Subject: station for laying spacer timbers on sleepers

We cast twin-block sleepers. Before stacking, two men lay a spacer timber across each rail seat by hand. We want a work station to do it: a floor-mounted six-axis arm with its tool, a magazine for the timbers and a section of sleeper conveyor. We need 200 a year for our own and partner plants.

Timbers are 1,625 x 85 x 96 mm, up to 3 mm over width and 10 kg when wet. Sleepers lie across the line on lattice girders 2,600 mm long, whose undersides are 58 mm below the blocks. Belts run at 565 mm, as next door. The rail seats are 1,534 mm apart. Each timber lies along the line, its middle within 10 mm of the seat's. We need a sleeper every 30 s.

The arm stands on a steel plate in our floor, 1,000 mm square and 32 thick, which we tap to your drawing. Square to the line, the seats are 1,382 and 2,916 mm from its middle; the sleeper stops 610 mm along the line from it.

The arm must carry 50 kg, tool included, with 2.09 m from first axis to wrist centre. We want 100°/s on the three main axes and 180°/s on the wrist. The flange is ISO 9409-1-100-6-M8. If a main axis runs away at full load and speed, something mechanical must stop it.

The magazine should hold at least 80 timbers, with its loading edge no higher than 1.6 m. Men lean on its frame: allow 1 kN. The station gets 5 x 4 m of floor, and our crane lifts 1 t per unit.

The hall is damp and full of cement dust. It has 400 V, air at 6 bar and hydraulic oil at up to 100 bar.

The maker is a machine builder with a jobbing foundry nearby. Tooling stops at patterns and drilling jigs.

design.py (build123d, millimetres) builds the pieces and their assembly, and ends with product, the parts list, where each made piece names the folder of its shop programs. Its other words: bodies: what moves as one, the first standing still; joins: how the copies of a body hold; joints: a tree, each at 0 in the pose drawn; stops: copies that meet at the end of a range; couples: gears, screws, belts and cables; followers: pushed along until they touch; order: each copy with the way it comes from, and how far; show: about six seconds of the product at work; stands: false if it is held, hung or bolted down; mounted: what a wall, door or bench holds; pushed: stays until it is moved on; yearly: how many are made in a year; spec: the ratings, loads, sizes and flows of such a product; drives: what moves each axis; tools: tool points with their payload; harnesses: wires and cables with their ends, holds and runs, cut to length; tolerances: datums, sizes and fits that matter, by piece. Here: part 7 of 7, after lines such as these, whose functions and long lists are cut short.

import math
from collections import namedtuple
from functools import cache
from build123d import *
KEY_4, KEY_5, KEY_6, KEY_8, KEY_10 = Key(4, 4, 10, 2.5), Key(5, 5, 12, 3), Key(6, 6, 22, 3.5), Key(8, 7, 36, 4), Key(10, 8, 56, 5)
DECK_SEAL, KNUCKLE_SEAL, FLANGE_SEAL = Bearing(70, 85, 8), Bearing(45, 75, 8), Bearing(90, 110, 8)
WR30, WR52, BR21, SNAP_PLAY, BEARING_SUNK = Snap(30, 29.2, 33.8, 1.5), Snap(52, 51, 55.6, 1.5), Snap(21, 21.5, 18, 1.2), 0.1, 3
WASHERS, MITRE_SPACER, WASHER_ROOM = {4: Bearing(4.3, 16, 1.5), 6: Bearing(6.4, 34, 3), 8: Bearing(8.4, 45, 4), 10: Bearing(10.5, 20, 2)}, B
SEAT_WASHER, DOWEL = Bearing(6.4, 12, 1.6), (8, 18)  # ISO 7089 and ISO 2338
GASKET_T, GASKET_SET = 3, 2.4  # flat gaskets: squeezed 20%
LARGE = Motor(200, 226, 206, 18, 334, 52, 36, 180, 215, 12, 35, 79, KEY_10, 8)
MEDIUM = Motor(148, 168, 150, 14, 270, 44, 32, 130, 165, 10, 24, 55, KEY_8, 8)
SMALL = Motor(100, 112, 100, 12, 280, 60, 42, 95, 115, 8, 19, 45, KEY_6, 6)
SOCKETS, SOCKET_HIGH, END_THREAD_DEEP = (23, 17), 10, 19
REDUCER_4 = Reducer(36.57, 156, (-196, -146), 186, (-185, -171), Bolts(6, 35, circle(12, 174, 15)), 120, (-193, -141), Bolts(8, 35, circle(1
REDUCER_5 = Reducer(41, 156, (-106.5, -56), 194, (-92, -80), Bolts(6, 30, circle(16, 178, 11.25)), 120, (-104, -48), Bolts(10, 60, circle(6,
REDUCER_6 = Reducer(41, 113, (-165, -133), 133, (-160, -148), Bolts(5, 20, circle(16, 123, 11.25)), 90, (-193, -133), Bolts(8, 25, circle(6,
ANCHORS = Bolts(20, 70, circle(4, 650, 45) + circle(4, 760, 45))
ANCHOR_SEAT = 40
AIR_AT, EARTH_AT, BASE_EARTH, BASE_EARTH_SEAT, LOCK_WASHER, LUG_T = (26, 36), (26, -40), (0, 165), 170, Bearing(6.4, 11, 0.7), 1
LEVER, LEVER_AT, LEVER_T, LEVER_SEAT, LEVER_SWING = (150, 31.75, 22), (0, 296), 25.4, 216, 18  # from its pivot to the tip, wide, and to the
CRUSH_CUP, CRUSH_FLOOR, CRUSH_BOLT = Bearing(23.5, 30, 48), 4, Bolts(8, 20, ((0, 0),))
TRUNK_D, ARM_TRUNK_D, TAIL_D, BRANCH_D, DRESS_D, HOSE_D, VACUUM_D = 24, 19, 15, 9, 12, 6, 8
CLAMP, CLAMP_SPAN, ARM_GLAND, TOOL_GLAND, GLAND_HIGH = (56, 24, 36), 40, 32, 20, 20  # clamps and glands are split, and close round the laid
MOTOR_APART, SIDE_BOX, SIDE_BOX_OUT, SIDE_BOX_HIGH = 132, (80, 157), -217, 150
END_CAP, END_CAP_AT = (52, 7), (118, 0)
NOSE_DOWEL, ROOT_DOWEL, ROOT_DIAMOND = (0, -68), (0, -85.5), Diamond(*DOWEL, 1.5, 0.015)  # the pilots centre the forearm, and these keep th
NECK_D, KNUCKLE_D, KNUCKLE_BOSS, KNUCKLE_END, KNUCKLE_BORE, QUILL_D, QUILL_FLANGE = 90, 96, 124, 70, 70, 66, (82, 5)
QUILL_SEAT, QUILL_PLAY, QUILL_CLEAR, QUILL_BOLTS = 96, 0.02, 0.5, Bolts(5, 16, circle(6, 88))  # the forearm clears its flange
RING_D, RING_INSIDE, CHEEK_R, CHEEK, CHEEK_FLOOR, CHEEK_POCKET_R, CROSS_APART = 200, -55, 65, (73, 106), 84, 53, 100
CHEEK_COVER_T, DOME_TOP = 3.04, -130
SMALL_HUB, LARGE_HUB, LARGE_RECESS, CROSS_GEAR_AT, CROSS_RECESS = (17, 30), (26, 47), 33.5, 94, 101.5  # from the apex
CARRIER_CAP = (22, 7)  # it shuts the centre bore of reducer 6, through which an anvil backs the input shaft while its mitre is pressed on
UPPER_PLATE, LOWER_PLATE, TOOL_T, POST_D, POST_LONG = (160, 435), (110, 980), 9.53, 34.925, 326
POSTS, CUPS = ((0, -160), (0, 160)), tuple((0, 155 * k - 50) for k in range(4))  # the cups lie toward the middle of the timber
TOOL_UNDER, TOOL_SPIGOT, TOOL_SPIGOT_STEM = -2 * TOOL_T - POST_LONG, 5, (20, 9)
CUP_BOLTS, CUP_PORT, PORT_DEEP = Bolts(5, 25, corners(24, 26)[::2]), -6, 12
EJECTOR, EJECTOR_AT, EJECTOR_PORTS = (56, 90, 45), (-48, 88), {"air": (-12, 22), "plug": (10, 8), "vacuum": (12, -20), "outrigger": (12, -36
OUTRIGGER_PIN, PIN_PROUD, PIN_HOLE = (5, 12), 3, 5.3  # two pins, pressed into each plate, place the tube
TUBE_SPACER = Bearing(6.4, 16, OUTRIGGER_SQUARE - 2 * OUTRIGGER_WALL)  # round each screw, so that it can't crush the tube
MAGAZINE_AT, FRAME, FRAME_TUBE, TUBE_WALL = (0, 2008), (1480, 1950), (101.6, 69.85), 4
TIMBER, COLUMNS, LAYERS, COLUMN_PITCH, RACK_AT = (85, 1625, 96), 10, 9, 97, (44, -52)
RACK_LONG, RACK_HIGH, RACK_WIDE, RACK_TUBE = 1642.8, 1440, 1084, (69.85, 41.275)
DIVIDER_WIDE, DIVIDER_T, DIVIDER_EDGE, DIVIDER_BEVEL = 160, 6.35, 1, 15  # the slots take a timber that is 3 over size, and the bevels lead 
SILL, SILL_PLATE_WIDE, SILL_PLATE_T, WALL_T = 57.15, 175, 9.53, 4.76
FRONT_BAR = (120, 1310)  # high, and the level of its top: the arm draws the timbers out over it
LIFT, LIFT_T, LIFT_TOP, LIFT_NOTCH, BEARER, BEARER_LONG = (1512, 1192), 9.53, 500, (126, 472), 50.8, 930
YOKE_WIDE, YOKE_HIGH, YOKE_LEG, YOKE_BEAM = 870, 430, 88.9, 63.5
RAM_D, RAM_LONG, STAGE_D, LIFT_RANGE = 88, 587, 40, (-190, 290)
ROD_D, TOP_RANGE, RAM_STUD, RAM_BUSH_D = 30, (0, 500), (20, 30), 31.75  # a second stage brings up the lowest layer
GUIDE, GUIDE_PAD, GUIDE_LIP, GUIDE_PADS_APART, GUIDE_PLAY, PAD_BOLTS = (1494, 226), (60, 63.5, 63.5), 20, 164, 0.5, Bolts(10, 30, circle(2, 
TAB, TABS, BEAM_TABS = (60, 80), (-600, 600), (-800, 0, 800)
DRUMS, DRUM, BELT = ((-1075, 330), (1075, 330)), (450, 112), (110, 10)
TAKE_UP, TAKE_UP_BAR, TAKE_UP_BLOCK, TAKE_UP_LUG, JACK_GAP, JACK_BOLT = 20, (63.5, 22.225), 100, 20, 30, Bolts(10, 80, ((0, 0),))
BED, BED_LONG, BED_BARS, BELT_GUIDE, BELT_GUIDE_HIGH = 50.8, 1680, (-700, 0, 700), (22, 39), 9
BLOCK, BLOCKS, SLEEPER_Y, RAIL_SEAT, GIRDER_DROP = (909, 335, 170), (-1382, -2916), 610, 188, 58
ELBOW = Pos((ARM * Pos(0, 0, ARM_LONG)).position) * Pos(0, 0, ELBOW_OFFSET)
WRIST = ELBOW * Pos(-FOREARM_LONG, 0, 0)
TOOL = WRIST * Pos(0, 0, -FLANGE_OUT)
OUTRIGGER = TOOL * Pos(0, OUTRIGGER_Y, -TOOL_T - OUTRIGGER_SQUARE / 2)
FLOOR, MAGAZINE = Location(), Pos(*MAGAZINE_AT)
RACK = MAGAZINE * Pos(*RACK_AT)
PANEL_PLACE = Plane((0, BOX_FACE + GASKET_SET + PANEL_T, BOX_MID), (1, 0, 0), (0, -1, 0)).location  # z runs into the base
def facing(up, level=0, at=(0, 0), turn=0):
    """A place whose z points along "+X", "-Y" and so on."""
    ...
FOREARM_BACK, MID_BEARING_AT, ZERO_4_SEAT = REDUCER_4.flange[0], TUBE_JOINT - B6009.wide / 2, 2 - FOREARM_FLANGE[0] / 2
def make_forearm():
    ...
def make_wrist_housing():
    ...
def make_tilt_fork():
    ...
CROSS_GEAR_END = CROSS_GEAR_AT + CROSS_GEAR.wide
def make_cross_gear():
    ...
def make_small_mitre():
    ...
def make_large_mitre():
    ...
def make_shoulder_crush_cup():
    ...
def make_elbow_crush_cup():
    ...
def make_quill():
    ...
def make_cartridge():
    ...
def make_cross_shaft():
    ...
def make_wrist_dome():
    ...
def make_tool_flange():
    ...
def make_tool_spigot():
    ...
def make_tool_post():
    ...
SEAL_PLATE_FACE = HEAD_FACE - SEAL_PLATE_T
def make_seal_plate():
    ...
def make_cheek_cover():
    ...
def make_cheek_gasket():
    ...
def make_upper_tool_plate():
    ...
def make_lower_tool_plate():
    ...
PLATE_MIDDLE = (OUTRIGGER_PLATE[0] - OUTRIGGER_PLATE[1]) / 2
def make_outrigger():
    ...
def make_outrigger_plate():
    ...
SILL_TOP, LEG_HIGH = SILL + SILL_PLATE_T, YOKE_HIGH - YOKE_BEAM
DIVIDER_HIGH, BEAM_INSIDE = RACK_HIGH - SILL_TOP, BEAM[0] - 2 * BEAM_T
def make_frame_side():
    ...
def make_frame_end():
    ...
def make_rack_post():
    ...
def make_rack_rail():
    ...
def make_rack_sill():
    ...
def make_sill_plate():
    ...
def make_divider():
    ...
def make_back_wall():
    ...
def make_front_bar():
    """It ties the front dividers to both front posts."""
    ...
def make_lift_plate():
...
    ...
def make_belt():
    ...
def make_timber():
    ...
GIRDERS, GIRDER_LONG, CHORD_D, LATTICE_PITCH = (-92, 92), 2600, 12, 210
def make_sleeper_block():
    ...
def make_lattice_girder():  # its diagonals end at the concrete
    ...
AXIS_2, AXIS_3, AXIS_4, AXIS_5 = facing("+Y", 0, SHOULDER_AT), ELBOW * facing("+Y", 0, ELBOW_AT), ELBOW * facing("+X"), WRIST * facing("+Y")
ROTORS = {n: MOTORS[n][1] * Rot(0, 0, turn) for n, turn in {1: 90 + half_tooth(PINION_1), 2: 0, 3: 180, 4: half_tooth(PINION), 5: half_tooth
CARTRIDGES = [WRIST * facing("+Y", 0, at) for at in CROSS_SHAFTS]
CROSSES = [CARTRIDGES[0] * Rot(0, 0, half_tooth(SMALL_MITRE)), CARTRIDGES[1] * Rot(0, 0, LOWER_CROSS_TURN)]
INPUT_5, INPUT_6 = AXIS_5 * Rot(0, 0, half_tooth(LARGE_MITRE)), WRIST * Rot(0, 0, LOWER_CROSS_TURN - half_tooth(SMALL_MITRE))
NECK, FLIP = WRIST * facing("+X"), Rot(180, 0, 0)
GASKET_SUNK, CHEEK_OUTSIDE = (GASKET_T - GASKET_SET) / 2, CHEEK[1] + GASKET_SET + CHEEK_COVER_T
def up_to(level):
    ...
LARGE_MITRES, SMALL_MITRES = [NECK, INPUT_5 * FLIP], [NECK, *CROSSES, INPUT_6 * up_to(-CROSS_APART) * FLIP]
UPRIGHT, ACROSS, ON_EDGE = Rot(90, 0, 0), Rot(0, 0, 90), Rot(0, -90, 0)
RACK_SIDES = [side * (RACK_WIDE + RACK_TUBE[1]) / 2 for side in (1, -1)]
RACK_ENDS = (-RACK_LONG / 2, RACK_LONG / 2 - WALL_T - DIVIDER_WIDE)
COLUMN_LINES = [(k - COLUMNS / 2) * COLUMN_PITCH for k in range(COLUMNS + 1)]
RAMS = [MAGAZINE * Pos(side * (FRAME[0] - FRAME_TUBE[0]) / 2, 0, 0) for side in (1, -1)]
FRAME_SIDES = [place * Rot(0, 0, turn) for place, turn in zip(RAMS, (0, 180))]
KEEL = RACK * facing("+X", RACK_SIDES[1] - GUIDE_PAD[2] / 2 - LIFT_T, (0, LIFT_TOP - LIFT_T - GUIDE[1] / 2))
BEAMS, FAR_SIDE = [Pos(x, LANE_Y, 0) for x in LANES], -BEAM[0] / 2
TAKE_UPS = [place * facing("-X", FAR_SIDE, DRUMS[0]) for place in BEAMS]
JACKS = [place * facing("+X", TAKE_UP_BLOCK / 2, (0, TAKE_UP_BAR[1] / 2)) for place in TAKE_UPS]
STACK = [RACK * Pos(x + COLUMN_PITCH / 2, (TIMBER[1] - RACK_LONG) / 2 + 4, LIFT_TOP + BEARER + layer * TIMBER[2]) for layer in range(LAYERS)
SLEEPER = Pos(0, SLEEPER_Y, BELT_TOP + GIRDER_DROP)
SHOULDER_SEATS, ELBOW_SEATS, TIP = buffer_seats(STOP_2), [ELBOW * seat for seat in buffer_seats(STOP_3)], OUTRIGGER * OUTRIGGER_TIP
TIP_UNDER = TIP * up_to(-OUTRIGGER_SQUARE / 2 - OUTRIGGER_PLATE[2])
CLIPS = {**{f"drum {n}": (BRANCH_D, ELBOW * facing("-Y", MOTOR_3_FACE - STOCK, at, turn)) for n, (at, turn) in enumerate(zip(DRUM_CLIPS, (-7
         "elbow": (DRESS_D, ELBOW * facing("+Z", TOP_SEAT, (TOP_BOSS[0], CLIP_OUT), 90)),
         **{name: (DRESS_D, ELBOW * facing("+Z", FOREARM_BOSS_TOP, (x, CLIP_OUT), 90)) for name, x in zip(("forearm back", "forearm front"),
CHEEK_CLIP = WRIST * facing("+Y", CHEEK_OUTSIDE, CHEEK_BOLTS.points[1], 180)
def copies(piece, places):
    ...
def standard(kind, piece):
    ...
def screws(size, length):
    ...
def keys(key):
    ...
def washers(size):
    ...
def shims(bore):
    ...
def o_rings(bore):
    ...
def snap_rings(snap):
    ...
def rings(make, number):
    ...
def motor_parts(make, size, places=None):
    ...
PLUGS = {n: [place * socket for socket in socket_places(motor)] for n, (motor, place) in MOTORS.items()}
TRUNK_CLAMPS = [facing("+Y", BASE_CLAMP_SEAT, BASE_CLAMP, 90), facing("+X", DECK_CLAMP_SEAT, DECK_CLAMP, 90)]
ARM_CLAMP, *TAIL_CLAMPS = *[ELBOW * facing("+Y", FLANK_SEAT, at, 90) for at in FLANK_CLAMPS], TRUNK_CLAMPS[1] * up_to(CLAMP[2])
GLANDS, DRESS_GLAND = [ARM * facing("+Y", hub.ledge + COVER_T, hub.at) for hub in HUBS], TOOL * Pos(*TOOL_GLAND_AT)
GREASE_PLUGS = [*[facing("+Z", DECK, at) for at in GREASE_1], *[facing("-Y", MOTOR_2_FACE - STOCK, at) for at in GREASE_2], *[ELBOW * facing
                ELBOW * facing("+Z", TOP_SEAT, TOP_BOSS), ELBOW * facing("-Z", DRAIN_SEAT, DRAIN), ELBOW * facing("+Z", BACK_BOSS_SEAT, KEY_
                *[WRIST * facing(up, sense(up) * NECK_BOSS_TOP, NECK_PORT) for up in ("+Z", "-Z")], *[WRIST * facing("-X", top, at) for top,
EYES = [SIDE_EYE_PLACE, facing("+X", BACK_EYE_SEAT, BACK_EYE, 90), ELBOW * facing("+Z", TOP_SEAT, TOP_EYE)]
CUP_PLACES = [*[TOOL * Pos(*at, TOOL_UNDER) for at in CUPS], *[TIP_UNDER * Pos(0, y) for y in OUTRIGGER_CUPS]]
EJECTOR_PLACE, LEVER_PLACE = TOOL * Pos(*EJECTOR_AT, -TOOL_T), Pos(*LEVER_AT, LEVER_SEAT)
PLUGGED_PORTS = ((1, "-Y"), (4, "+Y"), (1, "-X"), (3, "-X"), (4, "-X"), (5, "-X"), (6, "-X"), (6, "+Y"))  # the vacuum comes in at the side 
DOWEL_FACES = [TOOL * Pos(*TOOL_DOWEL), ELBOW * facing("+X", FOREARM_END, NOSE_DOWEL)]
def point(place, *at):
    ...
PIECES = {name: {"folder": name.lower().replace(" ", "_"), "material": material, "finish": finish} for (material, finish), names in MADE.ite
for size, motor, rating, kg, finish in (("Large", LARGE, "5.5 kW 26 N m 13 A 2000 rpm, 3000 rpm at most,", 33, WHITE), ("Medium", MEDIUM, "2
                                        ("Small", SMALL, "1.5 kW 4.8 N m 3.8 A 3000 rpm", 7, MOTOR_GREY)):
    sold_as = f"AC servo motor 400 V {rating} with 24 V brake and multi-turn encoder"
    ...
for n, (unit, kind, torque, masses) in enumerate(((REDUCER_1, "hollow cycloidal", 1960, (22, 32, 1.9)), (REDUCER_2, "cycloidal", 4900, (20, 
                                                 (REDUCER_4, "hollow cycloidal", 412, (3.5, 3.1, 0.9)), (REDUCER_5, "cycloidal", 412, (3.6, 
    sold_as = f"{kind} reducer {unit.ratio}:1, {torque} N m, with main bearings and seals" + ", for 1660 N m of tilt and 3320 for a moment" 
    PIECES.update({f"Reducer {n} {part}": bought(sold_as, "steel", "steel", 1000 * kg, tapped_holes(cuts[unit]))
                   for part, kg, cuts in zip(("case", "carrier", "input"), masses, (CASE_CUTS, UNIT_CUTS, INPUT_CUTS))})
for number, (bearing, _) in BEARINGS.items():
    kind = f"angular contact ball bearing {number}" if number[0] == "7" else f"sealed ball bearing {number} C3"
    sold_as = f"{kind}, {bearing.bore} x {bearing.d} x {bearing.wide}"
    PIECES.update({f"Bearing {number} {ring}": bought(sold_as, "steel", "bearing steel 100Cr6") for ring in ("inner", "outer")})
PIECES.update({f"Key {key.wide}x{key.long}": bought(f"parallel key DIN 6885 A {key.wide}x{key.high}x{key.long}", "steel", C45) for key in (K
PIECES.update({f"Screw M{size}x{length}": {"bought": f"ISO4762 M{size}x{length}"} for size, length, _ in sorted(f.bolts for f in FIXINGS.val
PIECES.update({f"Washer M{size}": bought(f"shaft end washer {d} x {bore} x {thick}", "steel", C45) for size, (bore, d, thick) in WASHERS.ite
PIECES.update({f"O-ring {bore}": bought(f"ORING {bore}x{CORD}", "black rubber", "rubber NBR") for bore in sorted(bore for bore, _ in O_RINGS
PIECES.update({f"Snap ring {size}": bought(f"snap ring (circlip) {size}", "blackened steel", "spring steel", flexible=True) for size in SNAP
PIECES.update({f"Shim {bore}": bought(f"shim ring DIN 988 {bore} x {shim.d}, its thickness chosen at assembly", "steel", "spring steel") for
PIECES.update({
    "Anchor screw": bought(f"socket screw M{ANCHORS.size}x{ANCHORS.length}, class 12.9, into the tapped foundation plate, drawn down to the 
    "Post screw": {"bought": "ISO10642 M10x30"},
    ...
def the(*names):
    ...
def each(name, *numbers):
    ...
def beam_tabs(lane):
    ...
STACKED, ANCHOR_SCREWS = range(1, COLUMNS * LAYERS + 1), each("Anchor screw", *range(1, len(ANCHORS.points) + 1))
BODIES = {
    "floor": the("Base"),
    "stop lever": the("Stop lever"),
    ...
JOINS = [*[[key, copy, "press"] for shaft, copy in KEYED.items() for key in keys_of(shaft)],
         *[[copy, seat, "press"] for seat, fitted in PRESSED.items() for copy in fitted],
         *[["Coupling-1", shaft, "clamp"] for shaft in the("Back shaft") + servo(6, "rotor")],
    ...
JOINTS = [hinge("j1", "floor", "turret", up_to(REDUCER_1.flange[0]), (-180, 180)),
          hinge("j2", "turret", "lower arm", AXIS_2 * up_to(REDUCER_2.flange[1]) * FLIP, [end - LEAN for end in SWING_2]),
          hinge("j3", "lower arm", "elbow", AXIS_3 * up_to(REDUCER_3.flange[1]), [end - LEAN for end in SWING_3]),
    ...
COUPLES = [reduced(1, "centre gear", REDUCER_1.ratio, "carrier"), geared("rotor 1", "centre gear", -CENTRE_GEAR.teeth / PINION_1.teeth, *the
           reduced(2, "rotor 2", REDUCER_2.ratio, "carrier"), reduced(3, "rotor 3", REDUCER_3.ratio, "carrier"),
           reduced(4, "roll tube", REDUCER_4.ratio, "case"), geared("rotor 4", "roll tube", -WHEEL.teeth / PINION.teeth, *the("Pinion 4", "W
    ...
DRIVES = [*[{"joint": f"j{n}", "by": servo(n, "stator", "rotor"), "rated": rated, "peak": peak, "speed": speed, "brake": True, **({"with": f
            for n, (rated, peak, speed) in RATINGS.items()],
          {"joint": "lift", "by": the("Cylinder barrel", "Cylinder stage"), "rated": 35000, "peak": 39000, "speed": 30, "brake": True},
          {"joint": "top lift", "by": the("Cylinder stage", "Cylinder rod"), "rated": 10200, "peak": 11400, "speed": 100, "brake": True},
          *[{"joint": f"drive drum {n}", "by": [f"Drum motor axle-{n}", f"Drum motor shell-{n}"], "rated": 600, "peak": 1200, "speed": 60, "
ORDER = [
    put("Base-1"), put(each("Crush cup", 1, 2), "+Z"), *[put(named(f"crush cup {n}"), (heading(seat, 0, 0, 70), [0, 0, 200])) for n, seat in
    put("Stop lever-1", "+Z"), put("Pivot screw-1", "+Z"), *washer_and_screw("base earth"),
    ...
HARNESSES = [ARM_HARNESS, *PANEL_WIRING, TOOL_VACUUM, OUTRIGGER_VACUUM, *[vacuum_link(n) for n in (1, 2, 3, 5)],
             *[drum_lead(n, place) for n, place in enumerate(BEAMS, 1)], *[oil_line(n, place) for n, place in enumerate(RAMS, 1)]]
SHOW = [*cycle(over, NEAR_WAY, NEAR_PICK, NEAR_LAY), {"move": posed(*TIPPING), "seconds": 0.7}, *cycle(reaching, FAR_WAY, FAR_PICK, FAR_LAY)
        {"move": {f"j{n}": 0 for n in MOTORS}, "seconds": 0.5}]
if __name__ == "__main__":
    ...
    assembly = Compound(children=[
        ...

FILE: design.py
        AXIS_4 * make_reducer_case(REDUCER_4),  # Reducer 4 case-1
        AXIS_4 * make_reducer_carrier(REDUCER_4),  # Reducer 4 carrier-1
        AXIS_4 * make_reducer_input(REDUCER_4),  # Reducer 4 input-1
        ELBOW * make_forearm(),  # Forearm-1
        ELBOW * facing("+X", FOREARM_BACK - ROOT_DIAMOND.long / 2, ROOT_DOWEL, 90) * make_diamond_pin(ROOT_DIAMOND),  # Forearm diamond pin-1
        WRIST * make_wrist_housing(),  # Wrist housing-1
        NECK * make_quill(),  # Quill-1
        *standard("Quill screw", make_sunk_screw(*QUILL_BOLTS[:2])),  # Quill screw
        *standard("Seat washer", make_washer(SEAT_WASHER)),  # Seat washer
        AXIS_5 * up_to(KNUCKLE_END - KNUCKLE_SEAL.wide) * make_lip_seal(KNUCKLE_SEAL),  # Knuckle seal-1
        *copies(make_large_mitre(), LARGE_MITRES),  # Large mitre
        *copies(make_small_mitre(), SMALL_MITRES),  # Small mitre
        NECK * up_to(SMALL_HUB[1]) * make_washer(MITRE_SPACER),  # Mitre spacer-1
        WRIST * make_tilt_fork(),  # Tilt fork-1
        AXIS_5 * make_reducer_case(REDUCER_5),  # Reducer 5 case-1
        AXIS_5 * make_reducer_carrier(REDUCER_5),  # Reducer 5 carrier-1
        INPUT_5 * make_reducer_input(REDUCER_5),  # Reducer 5 input-1
        AXIS_5 * make_wrist_dome(),  # Wrist dome-1
        *copies(make_cartridge(), CARTRIDGES),  # Cartridge
        *copies(make_cross_shaft(), CROSSES),  # Cross shaft
        *copies(make_cross_gear(), [place * up_to(CROSS_GEAR_END) * FLIP for place in CROSSES]),  # Cross gear
        WRIST * facing("-Y", CHEEK[1] + GASKET_T - GASKET_SUNK) * make_cheek_gasket(),  # Cheek gasket-1
        WRIST * facing("-Y", CHEEK_OUTSIDE) * make_cheek_cover(),  # Cheek cover-1
        WRIST * make_reducer_case(REDUCER_6),  # Reducer 6 case-1
        WRIST * make_reducer_carrier(REDUCER_6),  # Reducer 6 carrier-1
        INPUT_6 * make_reducer_input(REDUCER_6),  # Reducer 6 input-1
        WRIST * make_seal_plate(),  # Seal plate-1
        WRIST * up_to(SEAL_PLATE_FACE + FLANGE_SEAL.wide) * FLIP * make_lip_seal(FLANGE_SEAL),  # Flange seal-1
        WRIST * make_tool_flange(),  # Tool flange-1
        *motor_parts(make_motor_stator, LARGE),  # Large motor stator
        *motor_parts(make_motor_rotor, LARGE, ROTORS),  # Large motor rotor
        *motor_parts(make_motor_brake, LARGE),  # Large motor brake
        *motor_parts(make_motor_encoder, LARGE),  # Large motor encoder
        *motor_parts(make_motor_stator, MEDIUM),  # Medium motor stator
        *motor_parts(make_motor_rotor, MEDIUM, ROTORS),  # Medium motor rotor
        *motor_parts(make_motor_brake, MEDIUM),  # Medium motor brake
        *motor_parts(make_motor_encoder, MEDIUM),  # Medium motor encoder
        *motor_parts(make_motor_stator, SMALL),  # Small motor stator
        *motor_parts(make_motor_rotor, SMALL, ROTORS),  # Small motor rotor
        *motor_parts(make_motor_brake, SMALL),  # Small motor brake
        *motor_parts(make_motor_encoder, SMALL),  # Small motor encoder
        *copies(make_motor_plug(SOCKETS[0]), [pair[0] for pair in PLUGS.values()]),  # Power plug
        *copies(make_motor_plug(SOCKETS[1]), [pair[1] for pair in PLUGS.values()]),  # Encoder plug
        *copies(make_lifting_eye(), EYES),  # Lifting eye
        *copies(make_shoulder_crush_cup(), SHOULDER_SEATS),  # Shoulder crush cup
        *copies(make_elbow_crush_cup(), ELBOW_SEATS),  # Elbow crush cup
        *copies(make_grease_plug(), GREASE_PLUGS),  # Grease plug
        WRIST * facing("-Y", DOME_TOP) * make_dome_plug(),  # Dome plug-1
        ELBOW * facing("-Y", SIDE_BOX_OUT, END_CAP_AT) * make_end_cap(*END_CAP),  # End cap-1
        WRIST * facing("-Z", REDUCER_6.carrier[0]) * make_end_cap(*CARRIER_CAP),  # Carrier cap-1
        *copies(make_cable_clamp(TRUNK_D), TRUNK_CLAMPS),  # Trunk clamp
        ARM_CLAMP * make_cable_clamp(ARM_TRUNK_D),  # Arm clamp-1
        *copies(make_cable_clamp(TAIL_D), TAIL_CLAMPS),  # Tail clamp
        *copies(make_flanged_gland(), GLANDS),  # Arm gland
        DRESS_GLAND * make_gland(TOOL_GLAND, DRESS_D),  # Tool gland-1
        DRESS_GLAND * up_to(-TOOL_T - 5) * make_locknut(TOOL_GLAND, TOOL_GLAND + 6),  # Tool gland nut-1
        *copies(make_cable_clip(BRANCH_D), [place for bore, place in CLIPS.values() if bore == BRANCH_D]),  # Cable clip
        *copies(make_cable_clip(DRESS_D), [place for bore, place in CLIPS.values() if bore == DRESS_D] + [CHEEK_CLIP]),  # Hose clip
        *copies(make_dowel(*DOWEL), [face * up_to(-DOWEL[1] / 2) for face in DOWEL_FACES]),  # Dowel
        TOOL * make_tool_spigot(),  # Tool spigot-1
        TOOL * up_to(-TOOL_T) * make_upper_tool_plate(),  # Upper tool plate-1
        *copies(make_tool_post(), [TOOL * Pos(*at, TOOL_UNDER + TOOL_T) for at in POSTS]),  # Tool post
        TOOL * up_to(TOOL_UNDER) * make_lower_tool_plate(),  # Lower tool plate-1
        *copies(make_sunk_screw(10, 30), [TOOL * facing(up, level, at) for up, level in (("+Z", 0), ("-Z", TOOL_UNDER)) for at in POSTS]),  # Post screw
        OUTRIGGER * make_outrigger(),  # Outrigger-1
        TIP_UNDER * Pos(0, PLATE_MIDDLE) * ACROSS * make_outrigger_plate(),  # Outrigger plate-1
        *standard("Tube spacer", make_washer(TUBE_SPACER)),  # Tube spacer
        *standard("Outrigger pin", make_dowel(*OUTRIGGER_PIN)),  # Outrigger pin
        *standard("Cup screw, thread lock", make_screw(CRUSH_BOLT.size, CRUSH_BOLT.length)),  # Cup screw, thread lock
        *copies(make_suction_cup(), CUP_PLACES),  # Suction cup
        *copies(make_port_plug(), [CUP_PLACES[n - 1] * CUP_PORTS[side] for n, side in PLUGGED_PORTS]),  # Port plug
        EJECTOR_PLACE * make_ejector(),  # Ejector-1
        *rings(make_inner_ring, "6816"),  # Bearing 6816 inner
        *rings(make_outer_ring, "6816"),  # Bearing 6816 outer
        *rings(make_inner_ring, "6806"),  # Bearing 6806 inner
        *rings(make_outer_ring, "6806"),  # Bearing 6806 outer
        *rings(make_inner_ring, "6006"),  # Bearing 6006 inner
        *rings(make_outer_ring, "6006"),  # Bearing 6006 outer
        *rings(make_inner_ring, "6007"),  # Bearing 6007 inner
        *rings(make_outer_ring, "6007"),  # Bearing 6007 outer
        *rings(make_inner_ring, "6801"),  # Bearing 6801 inner
        *rings(make_outer_ring, "6801"),  # Bearing 6801 outer
        *rings(make_inner_ring, "6009"),  # Bearing 6009 inner
        *rings(make_outer_ring, "6009"),  # Bearing 6009 outer
        *rings(make_inner_ring, "7002"),  # Bearing 7002 inner
        *rings(make_outer_ring, "7002"),  # Bearing 7002 outer
        *snap_rings(WR30),  # Snap ring WR30
        *snap_rings(WR52),  # Snap ring WR52
        *snap_rings(BR21),  # Snap ring BR21
        *o_rings(45),  # O-ring 45
        *o_rings(66),  # O-ring 66
        *o_rings(71),  # O-ring 71
        *o_rings(95),  # O-ring 95
        *o_rings(110),  # O-ring 110
        *o_rings(112),  # O-ring 112
        *o_rings(130),  # O-ring 130
        *o_rings(156),  # O-ring 156
        *o_rings(180),  # O-ring 180
        *o_rings(183),  # O-ring 183
        *o_rings(190),  # O-ring 190
        *o_rings(284),  # O-ring 284
        *o_rings(320),  # O-ring 320
        *washers(4),  # Washer M4
        *washers(6),  # Washer M6
        *washers(8),  # Washer M8
        *washers(10),  # Washer M10
        *shims(12),  # Shim 12
        *shims(15),  # Shim 15
        *shims(30),  # Shim 30
        *keys(KEY_4),  # Key 4x10
        *keys(KEY_5),  # Key 5x12
        *keys(KEY_6),  # Key 6x22
        *keys(KEY_8),  # Key 8x36
        *keys(KEY_10),  # Key 10x56
        *screws(3, 6),  # Screw M3x6
        *screws(3, 8),  # Screw M3x8
        *screws(4, 8),  # Screw M4x8
        *screws(4, 10),  # Screw M4x10
        *screws(4, 12),  # Screw M4x12
        *screws(4, 14),  # Screw M4x14
        *screws(4, 16),  # Screw M4x16
        *screws(5, 12),  # Screw M5x12
        *screws(5, 14),  # Screw M5x14
        *screws(5, 16),  # Screw M5x16
        *screws(5, 20),  # Screw M5x20
        *screws(5, 25),  # Screw M5x25
        *screws(5, 50),  # Screw M5x50
        *screws(6, 8),  # Screw M6x8
        *screws(6, 12),  # Screw M6x12
        *screws(6, 25),  # Screw M6x25
        *screws(6, 30),  # Screw M6x30
        *screws(6, 35),  # Screw M6x35
        *screws(6, 45),  # Screw M6x45
        *screws(6, 50),  # Screw M6x50
        *screws(6, 70),  # Screw M6x70
        *screws(6, 80),  # Screw M6x80
        *screws(8, 20),  # Screw M8x20
        *screws(8, 25),  # Screw M8x25
        *screws(8, 30),  # Screw M8x30
        *screws(8, 35),  # Screw M8x35
        *screws(8, 65),  # Screw M8x65
        *screws(10, 30),  # Screw M10x30
        *screws(10, 35),  # Screw M10x35
        *screws(10, 40),  # Screw M10x40
        *screws(10, 60),  # Screw M10x60
        *screws(10, 70),  # Screw M10x70
        *screws(12, 35),  # Screw M12x35
        *screws(12, 40),  # Screw M12x40
        *screws(16, 50),  # Screw M16x50
        *screws(20, 60),  # Screw M20x60
        *copies(make_screw(ANCHORS.size, ANCHOR_SEAT), [facing("+Z", ANCHOR_SEAT, at) for at in ANCHORS.points]),  # Anchor screw
        *copies(make_frame_side(), [place * up_to(FRAME_TUBE[1] / 2) for place in FRAME_SIDES]),  # Frame side
        *copies(make_anchor_tab(), [place * Pos(-(FRAME_TUBE[0] + TAB[0]) / 2, y, 0) for place in FRAME_SIDES for y in TABS]),  # Anchor tab
        *copies(make_frame_end(), [MAGAZINE * Rot(0, 0, turn) * Pos((FRAME[1] - FRAME_TUBE[0]) / 2, 0, FRAME_TUBE[1] / 2) for turn in (-90, 90)]),  # Frame end
        *copies(make_rack_post(), [RACK * Pos(x, end * (RACK_LONG - RACK_TUBE[0]) / 2, RACK_HIGH / 2) * Rot(0, 0, 90 * end) * UPRIGHT for end in (-1, 1) for x in RACK_SIDES]),  # Rack post
        *copies(make_rack_rail(), [RACK * Pos(x, 0, RACK_HIGH - RACK_TUBE[0] / 2) * ON_EDGE for x in RACK_SIDES]),  # Rack rail
        *copies(make_rack_sill(), [RACK * Pos(0, end * (RACK_LONG - FRAME_TUBE[0]) / 2, SILL / 2) * ACROSS for end in (-1, 1)]),  # Rack sill
        *copies(make_sill_plate(), [RACK * Pos(0, end * (RACK_LONG - SILL_PLATE_WIDE) / 2, SILL) for end in (-1, 1)]),  # Sill plate
        *copies(make_divider(), [RACK * facing("+X", x - DIVIDER_T / 2, (y + DIVIDER_WIDE / 2, SILL_TOP + DIVIDER_HIGH / 2)) for y in RACK_ENDS for x in COLUMN_LINES]),  # Divider
        RACK * facing("-Y", RACK_LONG / 2, (0, SILL_TOP + DIVIDER_HIGH / 2)) * make_back_wall(),  # Back wall-1
        RACK * facing("-Y", -RACK_LONG / 2, (0, FRONT_BAR[1] - FRONT_BAR[0] / 2)) * make_front_bar(),  # Front bar-1
        *copies(make_cylinder_barrel(), [place * up_to(FRAME_TUBE[1]) for place in RAMS]),  # Cylinder barrel
        *copies(make_cylinder_stage(), [place * up_to(FRAME_TUBE[1]) for place in RAMS]),  # Cylinder stage
        *copies(make_cylinder_rod(), [place * up_to(FRAME_TUBE[1]) for place in RAMS]),  # Cylinder rod
        MAGAZINE * up_to(LIFT_TOP - LIFT_T) * make_lift_plate(),  # Lift plate-1
        KEEL * make_lift_guide(),  # Lift guide-1
        *copies(make_guide_pad(), [KEEL * Pos(*at, LIFT_T) * Rot(0, 0, math.copysign(90, -at[0])) * Pos(0, GUIDE_LIP / 2) for at in GUIDE_PADS]),  # Guide pad
        *copies(make_cylinder_bush(), [place * facing("-Z", FRAME_TUBE[1]) for place in RAMS]),  # Cylinder bush
        *copies(make_yoke_bush(), [place * up_to(LIFT_TOP + LEG_HIGH) for place in RAMS]),  # Yoke bush
        *copies(make_lift_beam(), [MAGAZINE * Pos(0, y, LIFT_TOP - LIFT_T - FRAME_TUBE[1] / 2) * ACROSS for y in LIFT_BEAMS]),  # Lift beam
        *copies(make_bearer(), [MAGAZINE * Pos(RACK_AT[0] - 20, y, LIFT_TOP + BEARER / 2) * ACROSS for y in LIFT_BEAMS]),  # Bearer
        *copies(make_yoke_leg(), [place * Pos(0, end * (YOKE_WIDE - YOKE_LEG) / 2, LIFT_TOP + YOKE_HIGH / 2) * Rot(0, 0, 90 * end) * UPRIGHT for place in RAMS for end in (-1, 1)]),  # Yoke leg
        *copies(make_yoke_beam(), [place * up_to(LIFT_TOP + LEG_HIGH + YOKE_BEAM / 2) * ON_EDGE for place in RAMS]),  # Yoke beam
        *copies(make_near_cheek(), [place * facing("+X", BEAM_INSIDE / 2) for place in BEAMS]),  # Near cheek
        *copies(make_far_cheek(), [place * facing("+X", FAR_SIDE) for place in BEAMS]),  # Far cheek
        *copies(make_beam_floor(), [place * ACROSS for place in BEAMS]),  # Beam floor
        *copies(make_beam_tab(), [place * Pos(FAR_SIDE - TAB[0] / 2, y, 0) for place in BEAMS for y in BEAM_TABS]),  # Beam tab
        *copies(make_bed_bar(), [place * Pos(0, y, BELT_TOP - BELT[1] - 1.5 * BED) * ACROSS for place in BEAMS for y in BED_BARS]),  # Bed bar

        *copies(make_belt_bed(), [place * Pos(-15, 0, BELT_TOP - BELT[1] - BED / 2) for place in BEAMS]),  # Belt bed
        *copies(make_drum_axle(False), [place * facing("+X", 0, DRUMS[0]) for place in BEAMS]),  # Idler axle
        *copies(make_drum_shell(False), [place * facing("+X", 0, DRUMS[0]) for place in BEAMS]),  # Idler drum
        *copies(make_drum_axle(True), [place * facing("+X", 0, DRUMS[1]) for place in BEAMS]),  # Drum motor axle
        *copies(make_drum_shell(True), [place * facing("+X", 0, DRUMS[1]) for place in BEAMS]),  # Drum motor shell
        *copies(make_idler_block(), TAKE_UPS),  # Idler block
        *copies(make_jack_lug(), [place * Pos((TAKE_UP_BLOCK + TAKE_UP_LUG) / 2 + JACK_GAP, 0, 0) for place in TAKE_UPS]),  # Jack lug
        *copies(make_jack_screw(), [place * up_to(JACK_BOLT.length) for place in JACKS]),  # Jack screw
        *copies(make_locknut(JACK_BOLT.size, 16, 8.4), [place * up_to(JACK_GAP + TAKE_UP_LUG) for place in JACKS]),  # Jack nut
        *copies(make_belt(), [place * up_to(DRUMS[0][1]) for place in BEAMS]),  # Belt
        *copies(make_sleeper_block(), [SLEEPER * Pos(x, 0, 0) for x in BLOCKS]),  # Sleeper block
        *copies(make_lattice_girder(), [SLEEPER * Pos(sum(BLOCKS) / 2, y, 0) for y in GIRDERS]),  # Lattice girder
        *copies(make_timber(), [*STACK, *[SLEEPER * Pos(x, 0, RAIL_SEAT) for x in BLOCKS]]),  # Timber
    ])

product = {
    "name": "Six-axis handling arm in a sleeper timber stacking station",
    "yearly": 200,
    "pieces": PIECES,
    "bodies": BODIES,
    "joins": JOINS,
    "joints": JOINTS,
    "stops": [*[{"joint": joint, "at": end, "between": [f"Cylinder stage-{n}", f"Cylinder {part}-{n}"]}
                for joint, n, part, span in (("lift", 1, "barrel", LIFT_RANGE), ("far lift", 2, "barrel", LIFT_RANGE), ("top lift", 1, "rod", TOP_RANGE)) for end in span],
              *[{"joint": "stop lever", "at": side * LEVER_SWING, "between": ["Stop lever-1", f"Crush cup-{n}"]} for n, side in enumerate((1, -1), 1)]],
    "followers": [{"joint": "far lift", "between": ["Cylinder stage-2", "Cylinder rod-2"], "toward": 1},  # oil from the flow divider pushes it
                  {"joint": "stop lever", "between": the("Stop lever", "Stop dog"), "pushed": True}],
    "couples": COUPLES,
    "drives": DRIVES,
    "tools": [{"on": "Tool flange-1", "at": point(TOOL), "payload_kg": 50}],  # the 50 kg include the drawn tool
    "harnesses": HARNESSES, "order": ORDER,
    "tolerances": {"together": [["Elbow housing", "Zero pointer"]]},
    "show": SHOW,
    "stands": False,
    "mounted": the("Base") + ANCHOR_SCREWS + each("Anchor tab", 1, 2, 3, 4) + beam_tabs(1) + beam_tabs(2),  # only the base's anchors are drawn, and only above the floor
    "spec": {"volts": 400, "grams": 2200000,  # the mass is an estimate: 600 kg of arm, 800 of magazine and 800 of conveyor
             "flows": [{"of": "air", "bar": 6, "in": point(PANEL_PLACE, *AIR_AT, -10), "out": point(EJECTOR_PLACE, *EJECTOR_PORTS["air"], PORT_DEEP / 2 - EJECTOR[2]), "bore": 4}]}}
